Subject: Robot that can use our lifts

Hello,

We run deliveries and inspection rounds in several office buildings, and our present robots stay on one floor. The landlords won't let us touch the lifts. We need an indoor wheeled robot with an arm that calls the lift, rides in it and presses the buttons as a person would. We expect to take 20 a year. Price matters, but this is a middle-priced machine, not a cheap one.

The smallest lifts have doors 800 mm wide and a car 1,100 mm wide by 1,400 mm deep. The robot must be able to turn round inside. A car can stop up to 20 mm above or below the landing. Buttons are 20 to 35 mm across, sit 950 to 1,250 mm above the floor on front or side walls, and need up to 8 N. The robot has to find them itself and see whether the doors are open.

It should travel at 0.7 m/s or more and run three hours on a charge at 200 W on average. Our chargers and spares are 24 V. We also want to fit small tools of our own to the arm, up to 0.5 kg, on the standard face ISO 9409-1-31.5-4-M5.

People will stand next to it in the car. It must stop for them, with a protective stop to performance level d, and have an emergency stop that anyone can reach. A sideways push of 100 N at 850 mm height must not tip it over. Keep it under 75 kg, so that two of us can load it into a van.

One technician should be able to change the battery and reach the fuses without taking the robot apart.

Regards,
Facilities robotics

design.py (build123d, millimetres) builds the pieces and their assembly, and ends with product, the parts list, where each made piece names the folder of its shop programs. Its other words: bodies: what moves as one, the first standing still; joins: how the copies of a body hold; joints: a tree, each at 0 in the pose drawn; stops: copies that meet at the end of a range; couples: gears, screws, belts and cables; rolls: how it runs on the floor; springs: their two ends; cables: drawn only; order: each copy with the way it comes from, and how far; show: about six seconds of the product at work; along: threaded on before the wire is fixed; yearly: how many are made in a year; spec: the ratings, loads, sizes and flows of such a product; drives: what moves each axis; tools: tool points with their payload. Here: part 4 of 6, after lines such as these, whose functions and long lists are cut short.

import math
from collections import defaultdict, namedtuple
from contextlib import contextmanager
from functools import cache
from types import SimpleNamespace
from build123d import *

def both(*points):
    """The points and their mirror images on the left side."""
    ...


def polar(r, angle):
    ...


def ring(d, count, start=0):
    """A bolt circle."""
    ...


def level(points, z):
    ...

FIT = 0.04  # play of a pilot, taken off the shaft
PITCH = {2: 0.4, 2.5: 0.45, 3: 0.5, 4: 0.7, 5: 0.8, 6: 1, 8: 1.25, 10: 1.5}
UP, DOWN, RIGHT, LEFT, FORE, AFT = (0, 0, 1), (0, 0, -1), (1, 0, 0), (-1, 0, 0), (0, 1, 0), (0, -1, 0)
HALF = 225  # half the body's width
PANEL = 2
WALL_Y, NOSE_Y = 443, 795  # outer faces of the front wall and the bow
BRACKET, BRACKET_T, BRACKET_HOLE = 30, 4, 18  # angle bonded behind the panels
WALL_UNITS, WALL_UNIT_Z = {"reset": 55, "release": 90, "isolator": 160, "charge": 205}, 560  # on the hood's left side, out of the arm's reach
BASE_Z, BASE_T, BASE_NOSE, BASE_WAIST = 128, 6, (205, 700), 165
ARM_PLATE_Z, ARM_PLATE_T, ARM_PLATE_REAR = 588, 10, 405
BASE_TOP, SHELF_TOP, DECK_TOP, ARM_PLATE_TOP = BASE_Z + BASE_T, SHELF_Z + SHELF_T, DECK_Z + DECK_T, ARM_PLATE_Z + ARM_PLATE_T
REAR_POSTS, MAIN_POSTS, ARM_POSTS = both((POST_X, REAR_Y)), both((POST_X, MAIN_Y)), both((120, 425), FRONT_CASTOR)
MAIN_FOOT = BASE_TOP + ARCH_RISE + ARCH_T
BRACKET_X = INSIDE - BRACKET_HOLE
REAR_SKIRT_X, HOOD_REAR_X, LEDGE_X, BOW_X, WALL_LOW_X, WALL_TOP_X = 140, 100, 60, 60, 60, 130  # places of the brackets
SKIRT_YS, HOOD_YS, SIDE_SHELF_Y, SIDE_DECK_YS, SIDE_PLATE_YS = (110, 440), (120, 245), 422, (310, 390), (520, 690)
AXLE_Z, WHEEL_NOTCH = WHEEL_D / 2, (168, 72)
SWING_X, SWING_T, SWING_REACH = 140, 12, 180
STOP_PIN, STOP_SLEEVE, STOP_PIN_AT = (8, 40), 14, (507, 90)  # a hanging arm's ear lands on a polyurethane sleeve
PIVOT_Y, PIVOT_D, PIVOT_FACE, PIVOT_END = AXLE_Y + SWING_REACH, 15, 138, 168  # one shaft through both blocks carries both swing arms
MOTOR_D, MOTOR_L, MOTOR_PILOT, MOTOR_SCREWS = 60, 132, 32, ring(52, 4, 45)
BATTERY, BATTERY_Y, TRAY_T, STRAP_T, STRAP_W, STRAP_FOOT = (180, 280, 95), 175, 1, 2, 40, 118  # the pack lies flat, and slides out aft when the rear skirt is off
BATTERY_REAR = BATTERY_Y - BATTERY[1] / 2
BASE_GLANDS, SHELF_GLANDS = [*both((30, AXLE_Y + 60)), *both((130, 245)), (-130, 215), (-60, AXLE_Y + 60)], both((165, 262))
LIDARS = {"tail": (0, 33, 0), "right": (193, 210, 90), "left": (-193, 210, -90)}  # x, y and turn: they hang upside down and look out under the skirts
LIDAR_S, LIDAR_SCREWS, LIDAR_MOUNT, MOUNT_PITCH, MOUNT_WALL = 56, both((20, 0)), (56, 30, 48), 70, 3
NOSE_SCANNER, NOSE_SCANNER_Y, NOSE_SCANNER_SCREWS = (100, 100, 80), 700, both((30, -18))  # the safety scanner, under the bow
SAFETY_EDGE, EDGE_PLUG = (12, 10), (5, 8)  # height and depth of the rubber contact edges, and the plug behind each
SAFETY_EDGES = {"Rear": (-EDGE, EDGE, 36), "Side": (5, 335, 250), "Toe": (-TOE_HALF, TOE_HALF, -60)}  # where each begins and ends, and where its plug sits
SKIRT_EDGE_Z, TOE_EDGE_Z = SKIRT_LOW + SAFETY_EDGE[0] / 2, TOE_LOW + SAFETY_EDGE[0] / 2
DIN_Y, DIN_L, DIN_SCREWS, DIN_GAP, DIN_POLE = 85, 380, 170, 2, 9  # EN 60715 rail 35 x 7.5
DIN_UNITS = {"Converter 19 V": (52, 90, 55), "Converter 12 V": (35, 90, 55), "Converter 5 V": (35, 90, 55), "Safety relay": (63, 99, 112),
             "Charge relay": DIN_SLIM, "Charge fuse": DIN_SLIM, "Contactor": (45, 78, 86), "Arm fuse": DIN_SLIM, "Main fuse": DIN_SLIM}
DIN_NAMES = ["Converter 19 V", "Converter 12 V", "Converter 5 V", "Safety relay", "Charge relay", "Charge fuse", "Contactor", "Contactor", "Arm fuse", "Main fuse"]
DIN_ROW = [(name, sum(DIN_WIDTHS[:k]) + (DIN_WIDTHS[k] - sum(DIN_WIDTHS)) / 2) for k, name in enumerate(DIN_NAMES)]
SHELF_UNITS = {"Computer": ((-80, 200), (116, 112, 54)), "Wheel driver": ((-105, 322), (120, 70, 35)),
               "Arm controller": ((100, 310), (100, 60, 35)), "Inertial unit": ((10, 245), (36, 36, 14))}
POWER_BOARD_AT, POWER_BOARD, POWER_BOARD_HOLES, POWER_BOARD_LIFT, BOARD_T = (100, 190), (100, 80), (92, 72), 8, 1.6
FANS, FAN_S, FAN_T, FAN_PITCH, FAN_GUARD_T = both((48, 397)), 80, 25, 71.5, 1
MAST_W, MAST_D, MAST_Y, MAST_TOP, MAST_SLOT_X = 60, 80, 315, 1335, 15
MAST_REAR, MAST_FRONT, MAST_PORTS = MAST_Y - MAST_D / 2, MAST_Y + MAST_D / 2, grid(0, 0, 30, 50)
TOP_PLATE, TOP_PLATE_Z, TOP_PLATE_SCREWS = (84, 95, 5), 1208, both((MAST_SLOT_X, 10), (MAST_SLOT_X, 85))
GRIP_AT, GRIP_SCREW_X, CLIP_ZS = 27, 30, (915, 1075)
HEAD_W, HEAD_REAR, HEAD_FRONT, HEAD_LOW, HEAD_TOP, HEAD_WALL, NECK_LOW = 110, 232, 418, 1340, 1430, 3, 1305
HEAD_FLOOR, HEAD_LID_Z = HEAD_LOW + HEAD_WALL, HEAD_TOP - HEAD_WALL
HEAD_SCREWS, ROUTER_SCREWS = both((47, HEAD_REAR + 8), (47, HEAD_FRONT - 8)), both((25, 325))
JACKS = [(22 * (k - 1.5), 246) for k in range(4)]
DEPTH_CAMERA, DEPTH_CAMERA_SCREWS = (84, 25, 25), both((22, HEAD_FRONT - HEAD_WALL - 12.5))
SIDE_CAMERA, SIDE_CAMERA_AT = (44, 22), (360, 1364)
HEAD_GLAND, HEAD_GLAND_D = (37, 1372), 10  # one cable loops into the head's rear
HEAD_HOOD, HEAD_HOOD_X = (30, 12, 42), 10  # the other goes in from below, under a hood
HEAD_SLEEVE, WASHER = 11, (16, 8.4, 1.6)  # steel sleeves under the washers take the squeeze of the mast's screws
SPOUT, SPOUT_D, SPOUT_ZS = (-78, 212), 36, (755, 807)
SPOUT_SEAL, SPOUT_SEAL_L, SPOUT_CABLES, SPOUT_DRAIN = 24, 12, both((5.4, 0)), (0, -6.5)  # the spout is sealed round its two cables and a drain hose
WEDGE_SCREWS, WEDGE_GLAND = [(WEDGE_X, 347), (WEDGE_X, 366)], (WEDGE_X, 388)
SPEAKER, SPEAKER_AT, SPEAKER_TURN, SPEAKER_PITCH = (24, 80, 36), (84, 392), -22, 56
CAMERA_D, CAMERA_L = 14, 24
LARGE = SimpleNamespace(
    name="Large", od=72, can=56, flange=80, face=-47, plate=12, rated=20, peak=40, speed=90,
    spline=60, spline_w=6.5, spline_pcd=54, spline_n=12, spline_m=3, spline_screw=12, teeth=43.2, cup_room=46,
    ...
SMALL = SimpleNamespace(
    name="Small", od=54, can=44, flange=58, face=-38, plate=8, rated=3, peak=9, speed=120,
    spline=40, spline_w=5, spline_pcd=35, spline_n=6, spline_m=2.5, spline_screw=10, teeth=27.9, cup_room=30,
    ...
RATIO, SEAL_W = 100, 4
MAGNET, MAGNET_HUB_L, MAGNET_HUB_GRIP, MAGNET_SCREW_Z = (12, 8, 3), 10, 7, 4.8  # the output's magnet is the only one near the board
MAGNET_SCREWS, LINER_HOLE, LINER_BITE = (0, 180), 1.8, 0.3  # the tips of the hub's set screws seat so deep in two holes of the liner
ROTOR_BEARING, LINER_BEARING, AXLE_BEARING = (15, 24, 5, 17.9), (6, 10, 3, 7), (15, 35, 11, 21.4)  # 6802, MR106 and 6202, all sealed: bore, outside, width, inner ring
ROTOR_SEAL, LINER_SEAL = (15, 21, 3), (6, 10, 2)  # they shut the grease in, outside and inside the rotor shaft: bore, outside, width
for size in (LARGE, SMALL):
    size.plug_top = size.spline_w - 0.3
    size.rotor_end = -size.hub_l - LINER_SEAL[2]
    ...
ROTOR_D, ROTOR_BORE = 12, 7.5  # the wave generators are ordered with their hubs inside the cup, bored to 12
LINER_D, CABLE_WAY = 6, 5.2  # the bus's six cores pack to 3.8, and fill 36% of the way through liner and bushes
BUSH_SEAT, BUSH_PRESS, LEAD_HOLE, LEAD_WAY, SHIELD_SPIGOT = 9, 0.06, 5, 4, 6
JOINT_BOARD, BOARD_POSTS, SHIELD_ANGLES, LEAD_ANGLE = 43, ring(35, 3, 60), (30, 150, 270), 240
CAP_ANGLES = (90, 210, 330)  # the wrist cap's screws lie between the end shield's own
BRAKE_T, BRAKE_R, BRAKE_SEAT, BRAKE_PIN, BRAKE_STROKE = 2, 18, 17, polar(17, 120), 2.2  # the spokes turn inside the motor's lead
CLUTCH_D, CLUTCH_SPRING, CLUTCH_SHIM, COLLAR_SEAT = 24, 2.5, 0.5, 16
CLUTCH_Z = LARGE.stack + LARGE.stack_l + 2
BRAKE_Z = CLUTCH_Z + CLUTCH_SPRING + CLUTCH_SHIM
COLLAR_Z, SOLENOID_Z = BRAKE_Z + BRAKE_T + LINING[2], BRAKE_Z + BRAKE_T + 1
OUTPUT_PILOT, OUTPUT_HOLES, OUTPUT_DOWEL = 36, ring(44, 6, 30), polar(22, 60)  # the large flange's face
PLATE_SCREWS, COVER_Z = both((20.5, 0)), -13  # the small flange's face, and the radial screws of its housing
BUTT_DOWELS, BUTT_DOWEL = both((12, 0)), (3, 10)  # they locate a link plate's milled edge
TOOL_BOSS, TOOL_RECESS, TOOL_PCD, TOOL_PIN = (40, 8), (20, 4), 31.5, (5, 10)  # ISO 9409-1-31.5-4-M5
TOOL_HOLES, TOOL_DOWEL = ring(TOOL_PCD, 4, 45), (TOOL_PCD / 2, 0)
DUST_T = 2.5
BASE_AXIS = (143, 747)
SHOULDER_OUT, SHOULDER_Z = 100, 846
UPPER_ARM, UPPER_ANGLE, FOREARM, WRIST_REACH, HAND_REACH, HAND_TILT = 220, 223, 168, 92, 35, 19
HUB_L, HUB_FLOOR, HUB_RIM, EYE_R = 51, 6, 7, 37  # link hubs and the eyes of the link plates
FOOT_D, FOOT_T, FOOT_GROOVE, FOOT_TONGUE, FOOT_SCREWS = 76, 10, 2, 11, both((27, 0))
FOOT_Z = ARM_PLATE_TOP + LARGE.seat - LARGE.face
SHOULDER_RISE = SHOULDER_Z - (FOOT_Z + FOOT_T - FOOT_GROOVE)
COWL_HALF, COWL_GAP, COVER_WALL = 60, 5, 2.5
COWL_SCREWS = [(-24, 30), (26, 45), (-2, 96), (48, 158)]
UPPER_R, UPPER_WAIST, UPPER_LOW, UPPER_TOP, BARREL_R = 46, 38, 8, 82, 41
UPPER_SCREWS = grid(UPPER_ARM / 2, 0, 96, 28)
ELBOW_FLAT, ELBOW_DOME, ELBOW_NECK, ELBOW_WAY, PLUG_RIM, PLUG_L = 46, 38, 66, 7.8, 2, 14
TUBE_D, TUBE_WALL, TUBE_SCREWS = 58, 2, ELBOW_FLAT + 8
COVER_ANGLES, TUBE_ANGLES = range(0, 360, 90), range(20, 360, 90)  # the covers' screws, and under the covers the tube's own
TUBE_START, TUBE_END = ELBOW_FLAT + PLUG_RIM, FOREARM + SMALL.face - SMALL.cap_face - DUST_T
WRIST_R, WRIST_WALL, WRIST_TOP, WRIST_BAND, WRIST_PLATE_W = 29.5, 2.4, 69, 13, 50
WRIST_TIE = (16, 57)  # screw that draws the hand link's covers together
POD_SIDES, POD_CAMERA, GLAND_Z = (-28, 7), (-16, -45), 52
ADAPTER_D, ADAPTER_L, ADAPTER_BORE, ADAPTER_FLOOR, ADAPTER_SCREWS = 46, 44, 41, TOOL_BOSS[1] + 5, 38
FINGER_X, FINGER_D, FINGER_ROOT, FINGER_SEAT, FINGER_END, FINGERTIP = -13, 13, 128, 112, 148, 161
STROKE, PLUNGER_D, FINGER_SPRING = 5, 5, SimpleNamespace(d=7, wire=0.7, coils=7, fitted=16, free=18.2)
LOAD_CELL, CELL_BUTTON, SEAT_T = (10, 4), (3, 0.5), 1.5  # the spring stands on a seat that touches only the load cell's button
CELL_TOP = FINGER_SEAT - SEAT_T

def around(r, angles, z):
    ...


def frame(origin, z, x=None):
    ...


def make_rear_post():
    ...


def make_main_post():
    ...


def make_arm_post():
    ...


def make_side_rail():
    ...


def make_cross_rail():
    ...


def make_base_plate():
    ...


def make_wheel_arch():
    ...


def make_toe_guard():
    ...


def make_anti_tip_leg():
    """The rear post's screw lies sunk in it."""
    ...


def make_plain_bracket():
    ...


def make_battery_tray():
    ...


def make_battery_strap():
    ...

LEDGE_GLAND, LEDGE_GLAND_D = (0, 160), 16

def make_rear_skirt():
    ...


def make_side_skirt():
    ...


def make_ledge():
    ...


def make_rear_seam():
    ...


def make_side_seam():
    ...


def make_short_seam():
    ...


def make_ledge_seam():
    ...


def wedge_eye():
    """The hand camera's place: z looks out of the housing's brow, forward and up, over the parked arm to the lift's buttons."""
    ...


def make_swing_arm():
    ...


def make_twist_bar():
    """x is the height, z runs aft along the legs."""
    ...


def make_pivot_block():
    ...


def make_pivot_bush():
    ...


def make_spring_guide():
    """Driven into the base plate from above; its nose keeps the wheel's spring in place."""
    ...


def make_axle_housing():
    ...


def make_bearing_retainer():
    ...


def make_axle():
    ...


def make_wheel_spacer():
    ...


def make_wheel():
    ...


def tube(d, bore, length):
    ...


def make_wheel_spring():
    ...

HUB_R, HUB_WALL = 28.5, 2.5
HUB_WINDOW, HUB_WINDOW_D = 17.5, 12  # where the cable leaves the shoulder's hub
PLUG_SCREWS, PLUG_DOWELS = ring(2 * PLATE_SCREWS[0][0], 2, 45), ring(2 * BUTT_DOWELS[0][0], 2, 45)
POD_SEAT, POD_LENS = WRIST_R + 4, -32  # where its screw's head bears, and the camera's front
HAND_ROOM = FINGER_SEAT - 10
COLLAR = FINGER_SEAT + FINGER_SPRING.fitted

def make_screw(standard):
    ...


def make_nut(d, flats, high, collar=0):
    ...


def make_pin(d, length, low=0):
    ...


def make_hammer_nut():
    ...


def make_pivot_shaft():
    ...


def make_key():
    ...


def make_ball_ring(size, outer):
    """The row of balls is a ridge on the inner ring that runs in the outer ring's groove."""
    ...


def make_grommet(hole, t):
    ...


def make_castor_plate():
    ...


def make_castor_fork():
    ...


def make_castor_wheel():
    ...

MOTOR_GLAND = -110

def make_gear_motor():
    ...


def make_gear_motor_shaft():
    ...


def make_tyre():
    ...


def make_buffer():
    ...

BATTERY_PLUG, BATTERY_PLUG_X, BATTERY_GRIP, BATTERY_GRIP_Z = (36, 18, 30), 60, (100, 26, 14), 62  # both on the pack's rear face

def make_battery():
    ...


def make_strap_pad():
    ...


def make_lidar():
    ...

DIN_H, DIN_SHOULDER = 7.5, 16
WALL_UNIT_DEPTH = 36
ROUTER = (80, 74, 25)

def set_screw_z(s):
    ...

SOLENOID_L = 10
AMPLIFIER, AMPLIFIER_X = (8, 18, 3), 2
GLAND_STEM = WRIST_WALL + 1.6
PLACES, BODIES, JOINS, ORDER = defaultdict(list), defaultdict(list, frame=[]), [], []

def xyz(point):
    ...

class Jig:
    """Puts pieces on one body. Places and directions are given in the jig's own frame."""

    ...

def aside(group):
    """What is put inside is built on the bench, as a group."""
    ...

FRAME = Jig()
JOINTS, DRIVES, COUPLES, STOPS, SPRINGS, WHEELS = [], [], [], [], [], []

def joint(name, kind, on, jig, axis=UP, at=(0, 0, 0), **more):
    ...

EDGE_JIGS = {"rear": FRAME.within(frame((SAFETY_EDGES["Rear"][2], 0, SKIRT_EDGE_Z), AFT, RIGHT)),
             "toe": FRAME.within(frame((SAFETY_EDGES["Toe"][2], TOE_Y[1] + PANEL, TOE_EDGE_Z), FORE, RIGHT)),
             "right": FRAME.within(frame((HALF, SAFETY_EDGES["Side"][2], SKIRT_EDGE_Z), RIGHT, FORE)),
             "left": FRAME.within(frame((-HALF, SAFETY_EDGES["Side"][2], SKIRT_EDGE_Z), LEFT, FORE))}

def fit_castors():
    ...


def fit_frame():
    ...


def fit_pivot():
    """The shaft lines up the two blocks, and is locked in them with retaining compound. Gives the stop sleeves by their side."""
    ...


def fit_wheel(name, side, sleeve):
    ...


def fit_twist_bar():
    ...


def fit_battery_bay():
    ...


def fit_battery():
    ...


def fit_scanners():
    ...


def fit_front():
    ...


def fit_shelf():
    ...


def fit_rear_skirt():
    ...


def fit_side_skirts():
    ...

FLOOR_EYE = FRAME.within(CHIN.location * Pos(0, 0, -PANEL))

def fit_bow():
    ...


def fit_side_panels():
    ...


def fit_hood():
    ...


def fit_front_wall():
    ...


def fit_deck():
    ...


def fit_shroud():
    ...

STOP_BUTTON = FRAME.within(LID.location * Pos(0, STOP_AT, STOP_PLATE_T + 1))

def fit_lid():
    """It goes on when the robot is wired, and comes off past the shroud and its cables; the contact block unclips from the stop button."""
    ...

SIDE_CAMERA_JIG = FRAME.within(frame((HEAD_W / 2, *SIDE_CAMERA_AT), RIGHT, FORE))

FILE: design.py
def fit_head():
    plate = FRAME.within(frame((0, MAST_REAR, TOP_PLATE_Z), AFT, RIGHT))
    FRAME.hammer_nuts([(MAST_SLOT_X, MAST_REAR, z) for z in CLIP_ZS] + [(x, MAST_REAR, TOP_PLATE_Z + z) for x, z in TOP_PLATE_SCREWS], AFT, UP)
    FRAME.put_all("Cable clip", [frame((0, MAST_REAR, z), AFT, RIGHT) for z in CLIP_ZS], AFT, 20)
    FRAME.screws("ISO7380 M4x10", [(MAST_SLOT_X, MAST_REAR - 3, z) for z in CLIP_ZS], FORE)
    plate.put("Top plate", way=UP)
    plate.screws("ISO7380 M4x12", level(TOP_PLATE_SCREWS, TOP_PLATE[2]), DOWN)
    plate.put("Cable grip", Pos(0, GRIP_AT, TOP_PLATE[2]), UP)
    plate.screws("ISO4762 M4x12", both((GRIP_SCREW_X, GRIP_AT, TOP_PLATE[2] + 8)), DOWN)
    with aside("head"):
        head = FRAME.put("Head")
        FRAME.put_all("Head sleeve", [Pos(x, MAST_Y + y, MAST_TOP) for x, y in MAST_PORTS], UP, 15, glue=head)
        FRAME.put("Head grommet", frame((HEAD_GLAND[0], HEAD_REAR + HEAD_WALL, HEAD_GLAND[1]), AFT), AFT, 15, snap=head)
        FRAME.put("Depth camera", Pos(0, DEPTH_CAMERA_SCREWS[0][1], HEAD_FLOOR), AFT, 30)
        FRAME.screws("ISO7380 M3x8", level(DEPTH_CAMERA_SCREWS, HEAD_LOW), UP)
        SIDE_CAMERA_JIG.put("Side camera", way=UP)
        SIDE_CAMERA_JIG.screws("ISO7380 M3x8", level(ring(28, 2), -HEAD_WALL), UP)
    FRAME.fit("head", UP, 60)
    FRAME.put_all("Washer M8", [Pos(x, MAST_Y + y, HEAD_FLOOR) for x, y in MAST_PORTS], UP, 100)
    FRAME.screws("ISO7380 M8x20", [(x, MAST_Y + y, HEAD_FLOOR + WASHER[2]) for x, y in MAST_PORTS], DOWN)
    with aside("head lid"):
        FRAME.put("Head lid", Pos(0, 0, HEAD_LID_Z))
        FRAME.put("Router", Pos(0, ROUTER_SCREWS[0][1], HEAD_LID_Z), DOWN)
        FRAME.screws("ISO7380 M3x8", level(ROUTER_SCREWS, HEAD_TOP), DOWN)
        FRAME.put_all("Antenna jack", [Pos(x, y, HEAD_LID_Z) for x, y in JACKS], DOWN, 20)
        FRAME.put_all("Antenna nut", [Pos(x, y, HEAD_TOP) for x, y in JACKS], UP, 20)
    FRAME.fit("head lid", UP, 40)
    FRAME.screws("TAPPING 2.9x13", level(HEAD_SCREWS, HEAD_TOP), DOWN)


def arm_axis(name, s, on, moves, face, z, housing_x, output_x):
    """A joint by the middle of its flange's face and the way that its motor lies."""
    origin = Vector(face) - Vector(z) * s.face
    return SimpleNamespace(name=name, s=s, housing=Jig(on, frame(origin, z, housing_x)), output=Jig(moves, frame(origin, z, output_x)))


def in_plane(angle):
    """A direction square to y, so many degrees up from +x."""
    x, z = polar(1, angle)
    return Vector(x, 0, z)


SHOULDER_FACE = Vector(BASE_AXIS[0] + SHOULDER_OUT, BASE_AXIS[1] - LARGE.middle + LARGE.face, SHOULDER_Z)
LINK_STEP = HUB_L + LARGE.plate + LARGE.seat - LARGE.face  # from one large flange to the next
ELBOW_FACE = SHOULDER_FACE + in_plane(UPPER_ANGLE) * UPPER_ARM - Vector(FORE) * LINK_STEP
ROLL_FACE = ELBOW_FACE + Vector(FOREARM, -HUB_L - LARGE.plate / 2, 0)
PITCH_FACE = ROLL_FACE + Vector(WRIST_REACH, SMALL.middle - SMALL.face, 0)
FINGER_WAY = in_plane(90 + HAND_TILT)
TOOL_FACE = PITCH_FACE + Vector(0, HAND_REACH, 0) + FINGER_WAY * (SMALL.middle - SMALL.face)
BASE = arm_axis("base", LARGE, "frame", "shoulder link", (*BASE_AXIS, FOOT_Z), DOWN, AFT, RIGHT)
SHOULDER = arm_axis("shoulder", LARGE, "shoulder link", "upper arm", SHOULDER_FACE, FORE, DOWN, in_plane(UPPER_ANGLE))
ELBOW = arm_axis("elbow", LARGE, "upper arm", "forearm", ELBOW_FACE, FORE, -in_plane(UPPER_ANGLE), RIGHT)
ROLL = arm_axis("wrist roll", SMALL, "forearm", "wrist link", ROLL_FACE, LEFT, (0, 1, 1), UP)
PITCH_AXIS = arm_axis("wrist pitch", SMALL, "wrist link", "hand link", PITCH_FACE, AFT, LEFT, in_plane(HAND_TILT))
TOOL = arm_axis("tool roll", SMALL, "hand link", "hand", TOOL_FACE, -FINGER_WAY, AFT, in_plane(HAND_TILT))
AXES = [BASE, SHOULDER, ELBOW, ROLL, PITCH_AXIS, TOOL]
HAND_JIG = TOOL.output.within(frame((0, 0, SMALL.face), DOWN, RIGHT))

def build_cartridge(axis, turn, span):
    """Builds a joint on the bench, all but its flange, and lists its motion. turn: 1 if it counts about the way that its motor lies."""
    name, s, housing, output = axis.name, axis.s, axis.housing, axis.output
    size, rotor, star = s.name, housing.within(Pos(), f"{name} rotor"), housing.within(Pos(0, 0, BRAKE_Z), f"{name} brake wheel")
    with aside(f"{name} rotor"):
        shaft = rotor.put(f"{size} rotor shaft")
        magnets = rotor.put(f"{size} motor rotor", Pos(0, 0, s.stack), UP, 40, glue=shaft)
        if s is LARGE:
            spring = rotor.put("Clutch spring", Pos(0, 0, CLUTCH_Z), UP, 25)
            star.put("Clutch shim", Pos(0, 0, -CLUTCH_SHIM), UP, 20)
            clutch = [star.put("Brake wheel", way=UP, travel=20), rotor.put("Brake lining", Pos(0, 0, BRAKE_Z + BRAKE_T), UP, 20)]
            rotor.put("Brake collar", Pos(0, 0, COLLAR_Z), UP, 20, press=shaft, glue=clutch[1])
        rotor.put("Liner seal", frame((0, 0, s.rotor_end + LINER_SEAL[2]), DOWN), DOWN, 10, press=shaft)
        race = Pos(0, 0, s.rotor_top - LINER_BEARING[2])  # it centres the liner's free end, next to the output's magnet
        rotor.step([rotor.place("Liner bearing outer ring", race, glue=shaft), output.place("Liner bearing inner ring", race)], UP, 10)
    with aside(f"{name} motor"):
        can = housing.put(f"{size} motor housing")

        def rotor_bearing(z):
            housing.step([housing.place("Rotor bearing outer ring", Pos(0, 0, z)), rotor.place("Rotor bearing inner ring", Pos(0, 0, z), press=shaft)], UP, 45)

        housing.put("Preload wave washer", Pos(0, 0, s.washer_seat), UP, 45)
        rotor_bearing(s.web - ROTOR_BEARING[2])
        stack = housing.place(f"{size} stator stack", Pos(0, 0, s.stack), glue=can)
        housing.step([stack, housing.place(f"{size} stator windings", Pos(0, 0, s.stack))], UP, 40)
        housing.fit(f"{name} rotor", UP, 60)
        rotor_bearing(s.can_end - ROTOR_BEARING[2])
        shield = housing.put(f"{size} end shield", way=UP, travel=20)
        housing.screws("ISO10642 M2x6", around((s.can - FIT) / 2 - 0.1, SHIELD_ANGLES, s.shield_screws))
        housing.put("Rotor seal", frame((0, 0, s.rotor_seal + ROTOR_SEAL[2]), DOWN), DOWN, 25, press=can)
        housing.put("Lead sleeve", Pos(*polar(s.lead_r, LEAD_ANGLE), s.can_end - SHIELD_SPIGOT), UP, 12, press=shield)
        if s is LARGE:
            coil = housing.within(Pos(*BRAKE_PIN, SOLENOID_Z))
            pin = coil.within(Pos(), f"{name} brake pin")
            solenoid = [coil.place("Brake solenoid", glue=shield), pin.place("Brake pin", Pos(0, 0, -0.5))]
            housing.step(solenoid, UP, 20)
            joint(f"{name} brake", "slide", housing.body, pin, DOWN, range=[0, BRAKE_STROKE], holds_by=solenoid)
        rotor.put("Code wheel", Pos(0, 0, s.code_wheel), UP, 10, glue=shaft)
        housing.put_all("Standoff M2x5", [Pos(x, y, s.shield_top) for x, y in BOARD_POSTS], UP, 10)
        housing.put("Joint board", Pos(0, 0, s.board), UP, 10)
        housing.screws("ISO4762 M2x4", level(BOARD_POSTS, s.board + BOARD_T), DOWN)
        wave = rotor.put(f"{size} wave generator", way=DOWN, travel=20, glue=shaft)  # retaining compound holds it against the shaft's shoulder
        rotor.screws("ISO4026 M%gx%g" % s.set_screw, around(ROTOR_D / 2 - 0.01 + s.set_screw[1], (0, 270), set_screw_z(s)))
    top = housing.within(Pos(0, 0, s.magnet) * Rot(0, 0, LEAD_ANGLE), output.body)  # its set screws face the free sides of the board
    with aside(f"{name} cup"):
        hub = output.put(f"{size} output hub")
        cup = output.put(f"{size} flexspline", way=UP, travel=20, glue=hub)  # retaining compound, so that the boss can't slip at peak torque
        output.put(f"{size} cup washer", Pos(0, 0, s.cup_face + s.boss_t), UP, 30)
        output.screws(f"ISO4762 M{s.boss_m}x{s.boss_screw}", level(ring(s.boss_pcd, 6, 30), s.cup_face + s.boss_t + s.washer), DOWN)
        top.put(f"{size} liner", Pos(0, 0, s.hub_end - s.magnet), UP, 45, glue=hub)
    with aside(f"{name} magnet"):
        carrier = top.put("Magnet hub")
        top.put("Output magnet", way=DOWN, travel=10, glue=carrier)
        top.put("Liner bush", Pos(0, 0, MAGNET_HUB_GRIP), UP, 10, press=carrier)
    with aside(name):
        housing.put(f"{size} gear housing")
        housing.step([housing.place(f"{size} roller bearing outer ring", Pos(0, 0, s.bearing_low)),
                      output.place(f"{size} roller bearing inner ring", Pos(0, 0, s.bearing_low))], DOWN, 20)
        axis.cap = housing.put(f"{size} bearing cap", way=DOWN, travel=15)
        housing.screws(f"ISO10642 M{s.link_m}x10", level(ring(s.cap_pcd, 6, 15), s.cap_face), UP)
        housing.put(f"{size} lip seal", Pos(0, 0, s.cap_face), DOWN, 10, press=axis.cap)
        housing.fit(f"{name} cup", UP, 55)
        housing.put(f"{size} circular spline", way=UP, travel=70)
        housing.screws(f"ISO4762 M{s.spline_m}x{s.spline_screw}", level(ring(s.spline_pcd, s.spline_n), s.spline_w), DOWN)
        housing.fit(f"{name} motor", UP, 80)
        housing.screws("ISO10642 M2x8", level(s.keepers, s.seat), DOWN)  # the cartridge is now one unit
        top.fit(f"{name} magnet", UP, 10)
        top.screws("ISO4026 M2x3", around(LINER_D / 2 - LINER_BITE + 3, MAGNET_SCREWS, MAGNET_SCREW_Z))
    joint(name, "hinge", housing.body, output, (0, 0, turn), range=list(span))
    joint(f"{name} rotor", "hinge", housing.body, rotor, (0, 0, turn))
    if s is LARGE:
        joint(f"{name} clutch", "hinge", rotor.body, star, holds_by=clutch)
        SPRINGS.append({"copy": spring, "from": [rotor.body, xyz(rotor.point(0, 0, CLUTCH_Z))], "to": [star.body, xyz(star.point(0, 0, -CLUTCH_SHIM))]})
    COUPLES.append({"follows": f"{name} rotor", "drive": name, "ratio": -RATIO, "between": [wave, cup], "unit": True})
    DRIVES.append({"joint": name, "by": [stack, magnets], "rated": s.rated, "peak": s.peak, "speed": s.speed, "brake": s is LARGE})


def mount_cartridge(axis, plate):
    """The link's screws pass through its plate and the motor housing into the gear housing."""
    s = axis.s
    axis.housing.fit(axis.name, DOWN, 75)
    length = 20 if s is LARGE else 16
    axis.housing.screws(f"ISO4762 M{s.link_m}x{length}", level(s.link_holes, s.seat + plate), DOWN)


def fit_dust_ring(axis):
    axis.housing.put(f"{axis.s.name} dust ring", Pos(0, 0, axis.s.cap_face), DOWN, 10, glue=axis.cap)


def fit_butt_dowels(jig, points, z, host):
    jig.put_all("Butt dowel", [Pos(x, y, z - BUTT_DOWEL[1] / 2) for x, y in points], DOWN, 12, press=host)


def fit_flange(axis, dust_ring=True, plate=None):
    """plate: the wrist plate that is screwed to a small flange from behind, with its place."""
    s, output = axis.s, axis.output
    with aside(f"{axis.name} flange"):
        flange = output.put("Tool flange" if axis is TOOL else f"{s.name} output flange")
        bush = "Tool flange bush" if axis is TOOL else "Short flange bush" if s is LARGE else "Long flange bush"
        output.put(bush, frame((0, 0, s.pilot_end), DOWN), UP, 20, press=flange)
        if s is LARGE:
            output.put("Flange dowel", Pos(*OUTPUT_DOWEL, s.face - 5), DOWN, 12, press=flange)
        if dust_ring:
            output.put(f"{s.name} dust ring", Pos(0, 0, s.face - DUST_T), DOWN, 10, glue=flange)
        if plate:
            fit_butt_dowels(output, BUTT_DOWELS, s.face, flange)
            Jig(output.body).put(*plate, output.way(DOWN), 20)
            output.screws("ISO10642 M4x12", level(PLATE_SCREWS, s.cap_face - 0.5), DOWN)
    output.fit(f"{axis.name} flange", DOWN, 20)
    output.screws("ISO4762 M%gx%g" % s.flange_screw, level(s.flange_holes, s.face + s.recess), UP)


def fit_link_hub(axis):
    hub = axis.output.within(Pos(0, 0, LARGE.face))
    shell = hub.put("Link hub", way=DOWN, travel=20)
    hub.screws("ISO4762 M4x12", level(OUTPUT_HOLES, -HUB_FLOOR), UP)
    if axis is SHOULDER:
        hub.put("Hub grommet", frame((HUB_R - 3, 0, -HUB_WINDOW), RIGHT), RIGHT, 12, snap=shell)
    return hub


def fit_arm_plate():
    build_cartridge(BASE, -1, (-60, 240))
    with aside("arm plate"):
        FRAME.put("Arm plate", Pos(0, 0, ARM_PLATE_Z))
        mount_cartridge(BASE, ARM_PLATE_T)
    FRAME.fit("arm plate", UP, 270)
    FRAME.screws("ISO10642 M8x25", level(ARM_POSTS, ARM_PLATE_TOP), DOWN)
    FRAME.screws("ISO7380 M4x16", both((BOW_X, NOSE_Y - PANEL - BRACKET_HOLE, ARM_PLATE_TOP), *[(BRACKET_X, y, ARM_PLATE_TOP) for y in SIDE_PLATE_YS]), DOWN)


def fit_shoulder():
    fit_flange(BASE, dust_ring=False)
    foot = BASE.output.within(Pos(0, 0, LARGE.face))
    link = Jig(foot.body, frame((*BASE_AXIS, SHOULDER_Z), AFT, RIGHT))
    with aside("shoulder link"):
        foot.put("Arm foot")
        link.put("Shoulder plate", Pos(0, -SHOULDER_RISE, -LARGE.plate / 2), FORE, 20)
        foot.screws("ISO10642 M6x20", level(FOOT_SCREWS, -0.1), DOWN)
    foot.fit("shoulder link", DOWN, 20)
    foot.screws("ISO4762 M4x16", level(OUTPUT_HOLES, -FOOT_T), UP)
    build_cartridge(SHOULDER, 1, (-5, 243))
    mount_cartridge(SHOULDER, LARGE.plate)
    link.put("Inner cowl", way=UP, travel=90)
    link.put("Outer cowl", way=DOWN, travel=90)
    link.screws("TAPPING 2.9x25", [(x, y - SHOULDER_RISE, -LARGE.plate / 2 - 4) for x, y in COWL_SCREWS], UP, sunk=COWL_HALF - 10)
    fit_flange(SHOULDER, dust_ring=False)


def fit_upper_arm():
    hub, link = fit_link_hub(SHOULDER), ELBOW.housing
    build_cartridge(ELBOW, 1, (-13, 287))
    with aside("upper arm"):
        link.put("Upper arm plate", Pos(0, 0, LARGE.seat))
        mount_cartridge(ELBOW, LARGE.plate)
    link.put("Upper arm shell", way=DOWN, travel=70)
    link.fit("upper arm", DOWN, 70)
    hub.screws("ISO4762 M3x20", level(LARGE.link_holes, -HUB_L - LARGE.plate), UP)
    link.put("Upper arm cover", way=DOWN, travel=70)
    link.screws("TAPPING 2.9x25", level(UPPER_SCREWS, LARGE.seat - 4), UP)
    fit_dust_ring(ELBOW)
    fit_flange(ELBOW)


ELBOW_JIG = Jig("forearm", frame(ROLL_FACE - Vector(FOREARM, 0, 0), AFT, RIGHT))


def fit_forearm():
    hub = fit_link_hub(ELBOW)
    barrel = Jig("forearm", frame(ELBOW_JIG.point(0, 0, 0), RIGHT, (0, 1, 1)))  # z runs along the forearm
    with aside("tube plug"):
        plug = barrel.put("Tube plug", Pos(0, 0, ELBOW_FLAT))
        fit_butt_dowels(barrel, PLUG_DOWELS, ELBOW_FLAT, plug)
    with aside("elbow plate"):
        plate = ELBOW_JIG.put("Elbow plate", Pos(0, 0, -LARGE.plate / 2))
        barrel.put("Cable sleeve", Pos(0, 0, LARGE.can / 2 + 1), UP, 25, press=plate)
        barrel.fit("tube plug", UP, 20)
        barrel.screws("ISO4762 M4x16", level(PLUG_SCREWS, ELBOW_FLAT + PLUG_L - 6), DOWN)
        barrel.put("Forearm tube", Pos(0, 0, TUBE_START), UP, 20, glue=plug)  # retaining compound takes out the play
        barrel.screws("ISO10642 M2.5x8", around(TUBE_D / 2 - 0.2, TUBE_ANGLES, TUBE_SCREWS))
    hub.fit("elbow plate", DOWN, 20)
    hub.screws("ISO4762 M3x20", level(LARGE.link_holes, -HUB_L - LARGE.plate), UP)
    build_cartridge(ROLL, -1, (-170, 170))
    with aside("roll unit"):
        ROLL.housing.fit(ROLL.name, None, 0)
        ROLL.housing.screws("ISO4762 M2.5x8", level(SMALL.link_holes, SMALL.seat), DOWN)
    barrel.fit("roll unit", UP, 100)
    ROLL.housing.screws("ISO7380 M2.5x8", around(TUBE_D / 2, COVER_ANGLES, COVER_Z))
    ELBOW_JIG.put("Upper elbow cover", way=FORE, travel=50)
    ELBOW_JIG.put("Lower elbow cover", way=AFT, travel=50)
    ELBOW_JIG.screws("ISO7380 M2.5x10", around(BARREL_R, (90, 270), 0))
    barrel.screws("ISO7380 M2.5x10", around(TUBE_D / 2 + 0.1 + WRIST_WALL, COVER_ANGLES, TUBE_SCREWS))
    fit_dust_ring(ROLL)


def fit_wrist():
    link = PITCH_AXIS.housing
    fit_flange(ROLL, plate=("Wrist plate", link.at * Pos(0, 0, SMALL.seat)))
    link.put("Wrist cover", Pos(0, 0, SMALL.middle), LEFT, 130)
    build_cartridge(PITCH_AXIS, -1, (-1, 219))
    mount_cartridge(PITCH_AXIS, SMALL.plate)
    with aside("wrist sleeve"):
        sleeve = link.put("Wrist sleeve")
        link.put("Small dust ring", Pos(0, 0, SMALL.middle - WRIST_BAND - DUST_T), UP, 10, glue=sleeve)
    link.fit("wrist sleeve", DOWN, 45)
    link.screws("ISO7380 M2.5x8", around(WRIST_R, (90, 270), COVER_Z))
    with aside("wrist cap"):
        cap = link.put("Wrist cap")
        link.put("Small dust ring", Pos(0, 0, SMALL.middle + WRIST_BAND), DOWN, 10, glue=cap)
    link.fit("wrist cap", UP, 45)
    link.screws("ISO4762 M2x12", around(WRIST_R - 2, CAP_ANGLES, SMALL.shield_screws))


def fit_hand_link():
    link, (x, z) = TOOL.housing, WRIST_TIE
    fit_flange(PITCH_AXIS, dust_ring=False, plate=("Hand plate", link.at * Pos(0, 0, SMALL.seat)))
    build_cartridge(TOOL, -1, (-170, 170))
    mount_cartridge(TOOL, SMALL.plate)
    link.put("Inner hand cover", way=FORE, travel=40)
    cover = link.put("Outer hand cover", way=AFT, travel=40)
    link.screws("TAPPING 2.2x13", [(x, 5, z)], AFT, sunk=22)
    link.put("Elbow gland", frame((0, -WRIST_R, GLAND_Z), AFT, DOWN), AFT, 15, snap=cover)
    with aside("camera pod"):
        pod = link.put("Camera pod")
        link.put("Wrist camera", frame((*POD_CAMERA, POD_LENS), DOWN), DOWN, 60, glue=pod)
    link.fit("camera pod", AFT, 30)
    link.screws("ISO7380 M2.5x8", around(WRIST_R, [90], COVER_Z))
    link.screws("ISO4762 M2.5x12", around(POD_SEAT, [270], COVER_Z))
    fit_dust_ring(TOOL)
    fit_flange(TOOL)


def fit_hand():
    finger = HAND_JIG.within(Pos(FINGER_X, 0))
    plunger = finger.within(Pos(), "plunger")
    with aside("tool adapter"):
        adapter = HAND_JIG.put("Tool adapter")
        HAND_JIG.put("Tool dowel", Pos(*TOOL_DOWEL, ADAPTER_FLOOR - TOOL_PIN[1]), DOWN, 15, press=adapter)
    HAND_JIG.fit("tool adapter", UP, 20)
    HAND_JIG.screws("ISO4762 M5x12", level(TOOL_HOLES, ADAPTER_FLOOR), DOWN)
    with aside("hand"):
        hand = HAND_JIG.put("Hand")
        HAND_JIG.put("Load cell amplifier", Pos(AMPLIFIER_X, 0, HAND_ROOM - AMPLIFIER[2]), DOWN, 80, glue=hand)
        finger.put("Load cell", Pos(0, 0, CELL_TOP), UP, 30, glue=hand)
        stop = finger.put("Finger stop", way=UP, travel=30)
        finger.put("Spring seat", Pos(0, 0, CELL_TOP), UP, 30)
        spring = finger.put("Finger spring", Pos(0, 0, FINGER_SEAT), UP, 30)
        pin = plunger.put("Plunger", way=UP, travel=30)
        sleeve = finger.put("Finger", way=UP, travel=60, glue=hand)
        plunger.put("Fingertip", way=UP, travel=15, glue=pin)
    HAND_JIG.fit("hand", UP, 25)
    HAND_JIG.screws("TAPPING 2.9x9.5", around(ADAPTER_D / 2, SHIELD_ANGLES, ADAPTER_SCREWS))
    joint("finger", "slide", "hand", plunger, DOWN, (0, 0, COLLAR), range=[0, STROKE])
    STOPS.extend([{"joint": "finger", "at": 0, "between": [pin, sleeve]}, {"joint": "finger", "at": STROKE, "between": [pin, stop]}])
    SPRINGS.append({"copy": spring, "from": ["hand", xyz(finger.point(0, 0, FINGER_SEAT))], "to": ["plunger", xyz(finger.point(0, 0, COLLAR))]})


base_plate = FRAME.put("Base plate", Pos(0, 0, BASE_Z))
FRAME.put_all("Base grommet", [Pos(x, y, BASE_Z) for x, y in BASE_GLANDS], UP, 15, snap=base_plate)
fit_frame()
fit_castors()
STOP_SLEEVES = fit_pivot()
SWING_ARMS = {side: fit_wheel(name, side, STOP_SLEEVES[side]) for name, side in (("right", 1), ("left", -1))}
fit_twist_bar()
fit_scanners()
fit_battery_bay()
fit_side_skirts()
fit_front()
fit_shelf()
fit_bow()
fit_side_panels()
fit_arm_plate()
fit_shoulder()
fit_upper_arm()
fit_forearm()
fit_wrist()
fit_hand_link()
fit_hand()
fit_hood()
fit_front_wall()
fit_deck()
fit_shroud()
fit_head()
fit_lid()
fit_battery()
fit_rear_skirt()



CABLES = []


def cable(d, corners, finish="black rubber"):
    """A cable through corners (body, point), each rounded to a little over three diameters."""
    bodies, points = [c[0] for c in corners], [Vector(c[1]) for c in corners]
    ways = [(b - a).normalized() for a, b in zip(points, points[1:])]
    stations = [(bodies[0], points[0], ways[0])]
    for body, p, before, after in zip(bodies[1:], points[1:], ways, ways[1:]):
        back = 3.05 * d * math.tan(math.radians(before.get_angle(after)) / 2)
        stations += [(body, p - before * back, before), (body, p + after * back, after)]
    stations.append((bodies[-1], points[-1], ways[-1]))
    kept = [s for s, following in zip(stations, stations[1:]) if (following[1] - s[1]).length > 0.3] + stations[-1:]
    CABLES.append({"d": d, "finish": finish, "through": [[body, xyz(p), xyz(way)] for body, p, way in kept]})


def on(jig, *points):
    return [(jig.body, jig.point(*p)) for p in points]


def rise(terminal, z):
    """From a terminal straight up to the height at which its cable crosses the shelf."""
    return [terminal, (*terminal[:2], z)]


def lay(d, lead, z, *via, end, finish="black rubber"):
    """A cable that comes by the corners of lead, crosses the shelf at the height z and drops into the terminal at its end."""
    cable(d, [*lead, *on(FRAME, *level(via, z), *rise(end, z)[::-1])], finish)


def hop(d, start, end, z, *via, finish="black rubber"):
    lay(d, on(FRAME, *rise(start, z)), z, *via, end=end, finish=finish)


def from_wall(d, name, pole, end, z, *via, finish="black rubber"):
    """From a control in the hood's side; pole is the terminal's place beside its axis."""
    x, y = WALL_UNIT_DEPTH - HALF, WALL_UNITS[name] + pole
    ramp = [(x + 3 * d + 2 * abs(z - WALL_UNIT_Z), y, z)] * (z != WALL_UNIT_Z)
    lay(d, on(FRAME, (x, y, WALL_UNIT_Z), (x + 3 * d, y, WALL_UNIT_Z), *ramp), z, *via, end=end, finish=finish)


def din(name, k, end, copy=0):
    """The k-th terminal on the rear (-1) or front (1) shoulder of a module on the rail."""
    (wide, long, high), x = DIN_UNITS[name], DIN_ROW[DIN_NAMES.index(name) + copy][1]
    return x + DIN_POLE * (k - (wide // DIN_POLE - 1) / 2), DIN_Y + end * (long / 2 - 8), SHELF_TOP + high - DIN_SHOULDER - 0.5


def port(name, k, end):
    """The k-th socket in the rear (-1), middle (0) or front (1) row on top of a boxed unit."""
    (x, y), (wide, long, high) = SHELF_UNITS[name]
    return x + 20 * (k - (max(wide // 22, 1) - 1) / 2), y + end * (long / 2 - 10), SHELF_TOP + high - 0.5


POWER_TERMINALS = {"battery": (28, 29), "release": (-6, 30), "fans": (-30, 30), "drives": (28, -29), "converters": (-6, -30), "safety": (-30, -30)}
BUS_D, BUS_Z, BUS_IN, LEAD_PAD, BRAKE_PAD = 3.8, BOARD_T + 1.7, 15.4, 18.5, polar(19, 158)  # the joint board's first socket, and its pads
BUS_OUT, BUS_OUT_ANGLE = (14.3, -6), 145  # its second socket: the mouth, in a frame that is turned so far
BUS_LOOP = [(26.6, -3.6, 3.1), (20.1, 24.6, 21.5), (-1.1, -1.2, 17.7)]  # from the second socket over the board into the liner
ROLL_LOOP = [(0, 0, 23.2), (6.7, -24.2, 19.8), (31.7, -6.8, 7)]  # from the forearm's axis into the first socket
BUS_OFF, BUS_DIP = 3, 2.1  # how far the bus stands off the can before the socket, and how much it rises into it
MAIN_D, DRIVES_D, CHARGE_D = 10, 9, 7  # 2 x 6, 2 x 4 and 3 x 1.5 mm2


def power(name, pole=0):
    x, y = POWER_TERMINALS[name]
    return POWER_BOARD_AT[0] + x + pole, POWER_BOARD_AT[1] + y, SHELF_TOP + POWER_BOARD_LIFT + BOARD_T


def wire_supply():
    red, (gx, gy), under = "red rubber", SHELF_GLANDS[0], 300
    plug = (BATTERY_PLUG_X, BATTERY_REAR - BATTERY_PLUG[1] / 2, BASE_TOP + TRAY_T + BATTERY_GRIP_Z + BATTERY_PLUG[2] / 2)
    lay(MAIN_D, on(FRAME, *rise(plug, under), *rise((gx + 1, gy - 3, under), 510)), 510, end=din("Main fuse", 1, 1), finish=red)
    from_wall(MAIN_D, "isolator", -5.2, din("Main fuse", 1, -1), 560, finish=red)
    from_wall(MAIN_D, "isolator", 5.2, power("battery"), 580, finish=red)
    from_wall(CHARGE_D, "charge", 0, din("Charge relay", 1, 1), 560, (-150, 200), (-115, 182), (-10, 182))
    hop(CHARGE_D, din("Charge relay", 1, -1), din("Charge fuse", 1, 1), 505)
    hop(CHARGE_D, din("Charge fuse", 1, -1), din("Main fuse", 0, -1), 515, (75, 28), (138, 28))
    hop(DRIVES_D, power("drives"), din("Contactor", 3, 1), 535, finish=red)
    hop(DRIVES_D, din("Contactor", 1, -1), din("Contactor", 3, -1, copy=1), 535, finish=red)
    hop(DRIVES_D, din("Contactor", 0, 1, copy=1), port("Wheel driver", 4, -1), 550, finish=red)
    hop(DRIVES_D, din("Contactor", 2, 1, copy=1), din("Arm fuse", 0, -1), 540, finish=red)
    hop(6, din("Arm fuse", 1, 1), port("Arm controller", 3, -1), 500, (150, 235), finish=red)
    hop(4.5, power("converters"), din("Converter 5 V", 2, 1), 528, (60, 142), (-55, 142))
    hop(4.5, din("Converter 5 V", 0, 1), din("Converter 12 V", 1, 1), 490)
    hop(4.5, din("Converter 12 V", 0, 1), din("Converter 19 V", 2, 1), 490)
    hop(4, din("Converter 19 V", 4, -1), port("Computer", 0, -1), 500)
    hop(4, din("Converter 12 V", 2, -1), port("Computer", 1, -1), 500)
    hop(4, din("Converter 5 V", 0, -1), port("Computer", 2, -1), 500)
    hop(3, power("safety"), din("Safety relay", 3, 1), 540)
    from_wall(4, "release", -3, power("release"), 535)
    from_wall(4, "release", 3, port("Wheel driver", 2, -1), 550, (-140, 250))
    for (x, y), side in zip(FANS, (1, -1)):
        edge, z = x + side * FAN_S / 2, SHELF_TOP + FAN_T - 2
        lay(2, on(FRAME, (edge, y - 25, z), *rise((edge + side * 8, y - 25, z), 570)), 570, (side * 40, 262), end=power("fans", side * 1.2))


def wire_controls():
    yellow, blue = "yellow rubber", "blue rubber"
    loop = on(FRAME, (150, 200, 630), (150, 110, 605))  # slack to draw the lid back
    lay(5, on(STOP_BUTTON, (0, 0, -47), (0, 0, -70)) + loop, 595, (-20, 150), end=din("Safety relay", 1, 1), finish=yellow)
    from_wall(3, "reset", 0, din("Safety relay", 0, -1), 540)
    hop(3, din("Charge relay", 0, 1), din("Safety relay", 1, -1), 550)
    hop(3, din("Safety relay", 3, -1), din("Contactor", 0, -1), 540, (15, 33))
    hop(3, din("Safety relay", 2, -1), din("Contactor", 4, -1, copy=1), 540, (15, 28), (100, 28))
    hop(3, din("Safety relay", 0, 1), port("Wheel driver", 1, -1), 545, (-110, 180), finish=yellow)
    hop(3, din("Safety relay", 2, 1), port("Arm controller", 1, -1), 565, finish=yellow)
    hop(4, port("Computer", 0, 1), port("Wheel driver", 0, -1), 505, finish=blue)
    hop(4, port("Computer", 4, 1), port("Arm controller", 0, -1), 500, (40, 265), finish=blue)
    hop(3, port("Computer", 4, -1), port("Inertial unit", 0, -1), 500)
    for k, (side, swing) in enumerate(SWING_ARMS.items()):
        (x, y), (gx, gy), low = BASE_GLANDS[k], SHELF_GLANDS[k], MAIN_FOOT + 25
        lead = on(swing, (MOTOR_D / 2 + 4, 0, MOTOR_GLAND)) + on(FRAME, *rise((x, y, AXLE_Z), low), *rise((gx - side * 3, gy + 7, low), 560))
        lay(6, lead, 560, *[(40, 255), (-40, 255)] * (side > 0), end=port("Wheel driver", 3 if side > 0 else 0, 1), finish="orange rubber")
    lay(3, on(FRAME, *rise((*SPEAKER_AT, DECK_TOP), 510)), 510, (50, 250), end=port("Computer", 3, -1))


def through(gland, offset, low, high):
    """An upright run through a grommet, so far off its middle."""
    return rise((gland[0] + offset[0], gland[1] + offset[1], low), high)


def wire_scanners():
    right, left = SHELF_GLANDS
    (x, y), (nx, nz) = BASE_GLANDS[4], LEDGE_GLAND
    back, low, high = LIDARS["tail"][1] + LIDAR_S / 2, BASE_Z - LIDAR_MOUNT[2] - 12, BASE_Z - 18
    tail = [(0, back, low), (0, back + 25, low), (0, back + 65, high), (0, y, high), *through((x, y), (3.2, 0), high, 200), *through(left, (4, -5), 300, 510)]
    lay(4, on(FRAME, *tail), 510, end=port("Computer", 1, 1))
    x, y = LIDARS["right"][0] - LIDAR_S / 2, LIDARS["right"][1] + 15
    lay(4, on(FRAME, (x, y, low), (x - 12, y, low), *through(BASE_GLANDS[2], (2, -2), low, 150), *through(right, (6, 6), 185, 630)), 630, (140, 280), (60, 255), (-60, 235), end=port("Computer", 2, 0))
    lay(4, on(FRAME, (-x, y, low), (12 - x, y, low), *through(BASE_GLANDS[3], (2, -1), low, 170), *through(left, (9, 0), 270, 525)), 525, end=port("Computer", 0, 0))
    y, low = NOSE_SCANNER_Y - NOSE_SCANNER[1] / 2, BASE_TOP + 16
    data, stop = ([(x, y, low), (x, 560, low), (x, 520, nz), (x, turn, nz), (out, turn, nz)] for x, turn, out in ((nx + 2.4, 330, -120), (nx - 2.4, 336, -132)))
    lay(4, on(FRAME, *data, *through(left, (-5, 6), nz + 50, 580)), 580, (-152, 280), end=port("Computer", 2, 1))
    lay(4, on(FRAME, *stop, *through(left, (-10, 0.5), nz + 50, 605)), 605, (-182, 225), (-140, 165), end=din("Safety relay", 4, 1), finish="yellow rubber")


def wire_edges():
    right, left = SHELF_GLANDS
    high, rear_x, side_y, toe_x = BASE_Z - 18, *[plug for _, _, plug in SAFETY_EDGES.values()]
    routes = {"rear": [(rear_x, 25, SKIRT_EDGE_Z), (rear_x, 55, high), (rear_x, 200, high), *through(BASE_GLANDS[2], (-3, 0), high, 290), *through(right, (-8, -3), 360, 620)],
              "right": [(150, side_y, SKIRT_EDGE_Z), *through(BASE_GLANDS[2], (0, 3.2), SKIRT_EDGE_Z, 230), *through(right, (-8, 1.5), 300, 612)],
              "left": [(-150, side_y, SKIRT_EDGE_Z), *through(BASE_GLANDS[3], (-2.5, 1.5), SKIRT_EDGE_Z, 150), *through(left, (0, -10), 210, 596)],
              "toe": [(toe_x, 720, TOE_EDGE_Z), (toe_x, 690, high), *through(BASE_GLANDS[5], (0, 0), high, 185), *through(left, (0, 1.5), 185, 613)]}
    for (name, route), terminal in zip(routes.items(), ((5, -1), (6, 1), (4, -1), (5, 1))):
        lay(3, on(EDGE_JIGS[name], (0, 0, -EDGE_PLUG[1])) + on(FRAME, *route), route[-1][2], end=din("Safety relay", *terminal), finish="yellow rubber")

def wire_sensors():
    (gx, gy), (x, y) = SHELF_GLANDS[1], BASE_GLANDS[4]
    eye = FRAME.within(Pos(0, 0, DECK_TOP) * wedge_eye())
    lay(3, on(eye, (0, 0, -CAMERA_L), (0, 0, -CAMERA_L - 30)) + on(FRAME, *rise((*WEDGE_GLAND, DECK_TOP + 15), 515)), 515, (50, 260), end=port("Computer", 3, 1))
    lay(3, on(FLOOR_EYE, (0, 0, -CAMERA_L), (0, 0, -CAMERA_L - 30)), 500, (0, 640), (-50, 380), end=port("Computer", 4, 0))
    drain = Vector(*SPOUT) + Vector(*SPOUT_DRAIN)  # a hose leads what is spilt into the shroud down to the floor
    cable(6, on(FRAME, (drain.X, drain.Y, SPOUT_ZS[0] + SPOUT_SEAL_L), (drain.X, drain.Y, 735), (-110, 195, 705), (gx - 4, gy - 4, 620), (gx - 4, gy - 4, 330), (gx - 10, gy - 25, 270), (x - 2.2, y, 180), (x - 2.2, y, BASE_Z - 40)), "clear")


def wire_head():
    (sx, sy), y, top = SPOUT, MAST_REAR - 2.7, MAST_REAR - TOP_PLATE[2] - 2.6
    router = (0, ROUTER_SCREWS[0][1], HEAD_LID_Z - ROUTER[2])
    (gx, gz), loop = HEAD_GLAND, HEAD_REAR - 17
    camera = [*rise((HEAD_HOOD_X, HEAD_REAR - 5, 1325), gz + 10), (HEAD_HOOD_X, 260, gz + 10), (0, 330, 1358), (0, HEAD_FRONT - HEAD_WALL - DEPTH_CAMERA[1], 1358)]
    ends = {-2.7: camera, 2.7: [*rise((gx, loop, 1325), gz), (gx, 255, gz), *rise((25, 300, gz), router[2])]}
    for k, (x, end) in enumerate(ends.items()):
        cable(5, on(FRAME, *rise(port("Computer", 1 + 2 * k, 0), 620), (sx + 2 * x, sy, 690), (sx + 2 * x, sy, 800), (-62 + x, 250, 893 - x), (x, y, 893 - x), (x, y, 1170), (x, top, 1200),
                    (x, top, 1265), *end), "#e6e4de plastic")
    cable(3, on(SIDE_CAMERA_JIG, (0, 0, 0), (0, 0, -30)) + on(FRAME, (HEAD_W / 2 - 30, SIDE_CAMERA_AT[0] - 10, router[2])))
    for x, jy in JACKS:
        cable(1.4, on(FRAME, (x, jy, HEAD_LID_Z - 9), (x, jy, HEAD_LID_Z - 16), (x, router[1] - ROUTER[1] / 2, HEAD_LID_Z - 16)))


def bus_in(axis, z):
    """Along the motor housing from the height z, and over its end into the board's socket."""
    r, mouth = axis.s.can / 2, axis.s.board + BUS_Z
    return on(axis.housing, (r + BUS_OFF / 2, 0, z), (r + BUS_OFF, 0, mouth - BUS_DIP), (BUS_IN, 0, mouth))


def bus_out(axis):
    """From the board's second socket in a loop that takes up the twist, and down through the liner."""
    loop = axis.housing.within(Pos(0, 0, axis.s.board) * Rot(Z=BUS_OUT_ANGLE))
    return on(loop, (*BUS_OUT, BUS_Z), *BUS_LOOP, (0, 0, 0)) + on(axis.output, (0, 0, axis.s.hub_end))


def wire_arm():
    large, on_plate = LARGE.board + BUS_Z, SMALL.seat + SMALL.plate + BUS_D / 2
    x, y, z = BASE.housing.point(BUS_IN, 0, large)
    cable(BUS_D, on(FRAME, *rise(port("Arm controller", 3, 1), z), (x - 3, 380, z), (x - 3, 685, z), (x, 705, z), (x, y, z)))
    link, back = Jig("shoulder link", Pos(*BASE_AXIS, SHOULDER_Z)), LARGE.plate / 2 + 9
    cable(BUS_D, bus_out(BASE) + on(link, (0, 0, 6 - SHOULDER_RISE), (0, back, 16 - SHOULDER_RISE), (12, back, -105), (60, back, -52), (SHOULDER_OUT, back - 3, -LARGE.can / 2 - BUS_OFF))
          + bus_in(SHOULDER, 0)[1:])
    cable(BUS_D, bus_out(SHOULDER) + on(ELBOW.housing, (UPPER_ARM, 0, large), (BUS_IN, 0, large)))
    cable(BUS_D, bus_out(ELBOW) + on(ELBOW_JIG, (0, 0, 0)) + on(ROLL.housing.within(Pos(0, 0, SMALL.board)), *ROLL_LOOP, (BUS_IN, 0, BUS_Z)))
    cable(BUS_D, bus_out(ROLL) + on(PITCH_AXIS.housing, (WRIST_REACH - 8, 0, SMALL.middle), (WRIST_REACH - 24, 0, on_plate)) + bus_in(PITCH_AXIS, on_plate))
    cable(BUS_D, bus_out(PITCH_AXIS) + bus_in(TOOL, SMALL.middle))
    x, under = AMPLIFIER_X, HAND_ROOM - AMPLIFIER[2]
    cable(BUS_D, bus_out(TOOL) + on(HAND_JIG, (0, 0, 60), (x, -5, 80), (x, -5, under)))
    cable(1.5, on(HAND_JIG, (x, 5, under), (x, 5, under - 7), (FINGER_X + 1, 0, under - 7), (FINGER_X + 1, 0, CELL_TOP - LOAD_CELL[1])))
    gland = (0, -WRIST_R - 8, GLAND_Z - 20)
    cable(2, on(TOOL.housing, (0, -15, SMALL.board + BOARD_T), (0, -15, GLAND_Z + 3.5), (0, GLAND_STEM - WRIST_R, GLAND_Z)))
    cable(2, on(TOOL.housing, gland, (*gland[:2], gland[2] - 4), (*POD_CAMERA, 16), (*POD_CAMERA, POD_LENS + CAMERA_L)))
    for axis in AXES:
        s = axis.s
        lead, pad, coil = polar(s.lead_r, LEAD_ANGLE), polar(LEAD_PAD, LEAD_ANGLE), SOLENOID_Z + SOLENOID_L
        cable(3, on(axis.housing, (*lead, s.stack + s.stack_l + s.winding), (*lead, s.shield_top + 1), (*pad, s.board)), "red rubber")
        if s is LARGE:
            cable(1, on(axis.housing, (*BRAKE_PIN, coil), (*BRAKE_PAD, s.board)), "blue rubber")


wire_supply()
wire_controls()
wire_scanners()
wire_edges()
wire_sensors()
wire_head()
wire_arm()


# ---------------------------------------------------------------- data sheets

def thread(male, d, pitch, start, end):
    return {"male": male, "d": d, "pitch": pitch, "from": xyz(start), "to": xyz(end)}


def tapped(m, points, along, depth):
    return [thread(False, m, PITCH[m], p, Vector(p) + Vector(along) * depth) for p in points]


def set_screw_holes(s):
    m, z = s.set_screw[0], set_screw_z(s)
    return [thread(False, m, PITCH[m], (*polar(ROTOR_D / 2, a), z), (*polar(s.hub / 2, a), z)) for a in (0, 270)]


def unit(name, material, finish, grams, threads=None):
    return {"bought": name, "material": material, "finish": finish, "grams": grams, **({"threads": threads} if threads else {})}


if __name__ == "__main__":
    assembly = Compound(children=[
        *[at * piece for piece in [make_base_plate()] for at in PLACES["Base plate"]],  # Base plate
        *[at * piece for piece in [make_grommet(16, BASE_T)] for at in PLACES["Base grommet"]],  # Base grommet
        *[at * piece for piece in [make_side_rail()] for at in PLACES["Side rail"]],  # Side rail
        *[at * piece for piece in [make_rear_post()] for at in PLACES["Rear post"]],  # Rear post
        *[at * piece for piece in [make_main_post()] for at in PLACES["Main post"]],  # Main post
        *[at * piece for piece in [make_cross_rail()] for at in PLACES["Cross rail"]],  # Cross rail
        *[at * piece for piece in [make_wheel_arch()] for at in PLACES["Wheel arch"]],  # Wheel arch
        *[at * piece for piece in [make_screw("ISO4762 M8x35")] for at in PLACES["Cap screw M8x35"]],  # Cap screw M8x35
        *[at * piece for piece in [make_arm_post()] for at in PLACES["Arm post"]],  # Arm post
        *[at * piece for piece in [make_screw("ISO4762 M8x20")] for at in PLACES["Cap screw M8x20"]],  # Cap screw M8x20
        *[at * piece for piece in [make_anti_tip_leg()] for at in PLACES["Anti-tip leg"]],  # Anti-tip leg
        *[at * piece for piece in [make_castor_plate()] for at in PLACES["Castor plate"]],  # Castor plate
        *[at * piece for piece in [make_castor_fork()] for at in PLACES["Castor fork"]],  # Castor fork
        *[at * piece for piece in [make_castor_wheel()] for at in PLACES["Castor wheel"]],  # Castor wheel
        *[at * piece for piece in [make_nut(8, 13, 6.8, 9.2)] for at in PLACES["Lock nut M8"]],  # Lock nut M8
        *[at * piece for piece in [make_pivot_block()] for at in PLACES["Pivot block"]],  # Pivot block
        *[at * piece for piece in [make_pin(*STOP_PIN)] for at in PLACES["Stop pin"]],  # Stop pin
        *[at * piece for piece in [tube(STOP_SLEEVE, STOP_PIN[0], SWING_X + SWING_T - PIVOT_FACE)] for at in PLACES["Stop sleeve"]],  # Stop sleeve
        *[at * piece for piece in [make_buffer()] for at in PLACES["Buffer"]],  # Buffer
        *[at * piece for piece in [make_pivot_shaft()] for at in PLACES["Pivot shaft"]],  # Pivot shaft
        *[at * piece for piece in [make_screw("ISO4762 M6x20")] for at in PLACES["Cap screw M6x20"]],  # Cap screw M6x20
        *[at * piece for piece in [make_axle()] for at in PLACES["Axle"]],  # Axle
        *[at * piece for piece in [make_ball_ring(AXLE_BEARING, True)] for at in PLACES["Axle bearing outer ring"]],  # Axle bearing outer ring
        *[at * piece for piece in [make_ball_ring(AXLE_BEARING, False)] for at in PLACES["Axle bearing inner ring"]],  # Axle bearing inner ring
        *[at * piece for piece in [make_axle_housing()] for at in PLACES["Axle housing"]],  # Axle housing
        *[at * piece for piece in [make_bearing_retainer()] for at in PLACES["Bearing retainer"]],  # Bearing retainer
        *[at * piece for piece in [make_swing_arm()] for at in PLACES["Swing arm"]],  # Swing arm
        *[at * piece for piece in [make_pivot_bush()] for at in PLACES["Pivot bush"]],  # Pivot bush
        *[at * piece for piece in [make_gear_motor()] for at in PLACES["Gear motor"]],  # Gear motor
        *[at * piece for piece in [make_gear_motor_shaft()] for at in PLACES["Gear motor shaft"]],  # Gear motor shaft
        *[at * piece for piece in [make_screw("ISO4762 M5x25")] for at in PLACES["Cap screw M5x25"]],  # Cap screw M5x25
        *[at * piece for piece in [make_wheel_spacer()] for at in PLACES["Wheel spacer"]],  # Wheel spacer
        *[at * piece for piece in [make_key()] for at in PLACES["Wheel key"]],  # Wheel key
        *[at * piece for piece in [make_wheel()] for at in PLACES["Wheel"]],  # Wheel
        *[at * piece for piece in [make_tyre()] for at in PLACES["Tyre"]],  # Tyre
        *[at * piece for piece in [tube(18, 6.4, 1.6)] for at in PLACES["Wheel washer"]],  # Wheel washer
        *[at * piece for piece in [make_screw("ISO7380 M6x12")] for at in PLACES["Button screw M6x12"]],  # Button screw M6x12
        *[at * piece for piece in [make_wheel_spring()] for at in PLACES["Wheel spring"]],  # Wheel spring
        *[at * piece for piece in [make_spring_guide()] for at in PLACES["Spring guide"]],  # Spring guide
        *[at * piece for piece in [make_twist_bar()] for at in PLACES["Twist bar"]],  # Twist bar
        *[at * piece for piece in [make_battery_tray()] for at in PLACES["Battery tray"]],  # Battery tray
        *[at * piece for piece in [make_battery()] for at in PLACES["Battery"]],  # Battery
        *[at * piece for piece in [make_battery_strap()] for at in PLACES["Battery strap"]],  # Battery strap
        *[at * piece for piece in [make_strap_pad()] for at in PLACES["Strap pad"]],  # Strap pad
        *[at * piece for piece in [make_screw("ISO7380 M6x10")] for at in PLACES["Button screw M6x10"]],  # Button screw M6x10
        *[at * piece for piece in [make_rear_skirt()] for at in PLACES["Rear skirt"]],  # Rear skirt
        *[at * piece for piece in [make_rear_seam()] for at in PLACES["Rear seam"]],  # Rear seam
        *[at * piece for piece in [make_plain_bracket()] for at in PLACES["Plain bracket"]],  # Plain bracket
        *[at * piece for piece in [make_screw("ISO7380 M4x10")] for at in PLACES["Button screw M4x10"]],  # Button screw M4x10
        *[at * piece for piece in [make_side_skirt()] for at in PLACES["Side skirt"]],  # Side skirt
        *[at * piece for piece in [make_side_seam()] for at in PLACES["Side seam"]],  # Side seam
        *[at * piece for piece in [make_short_seam()] for at in PLACES["Short seam"]],  # Short seam
        *[at * piece for piece in [make_ledge_seam()] for at in PLACES["Ledge seam"]],  # Ledge seam
        *[at * piece for piece in [make_hammer_nut()] for at in PLACES["Hammer nut"]],  # Hammer nut
        *[at * piece for piece in [make_ledge()] for at in PLACES["Ledge"]],  # Ledge
        *[at * piece for piece in [make_grommet(LEDGE_GLAND_D, PANEL)] for at in PLACES["Ledge grommet"]],  # Ledge grommet
        *[at * piece for piece in [make_lidar()] for at in PLACES["Laser scanner"]],  # Laser scanner
        *[at * piece for piece in [make_toe_guard()] for at in PLACES["Toe guard"]],  # Toe guard
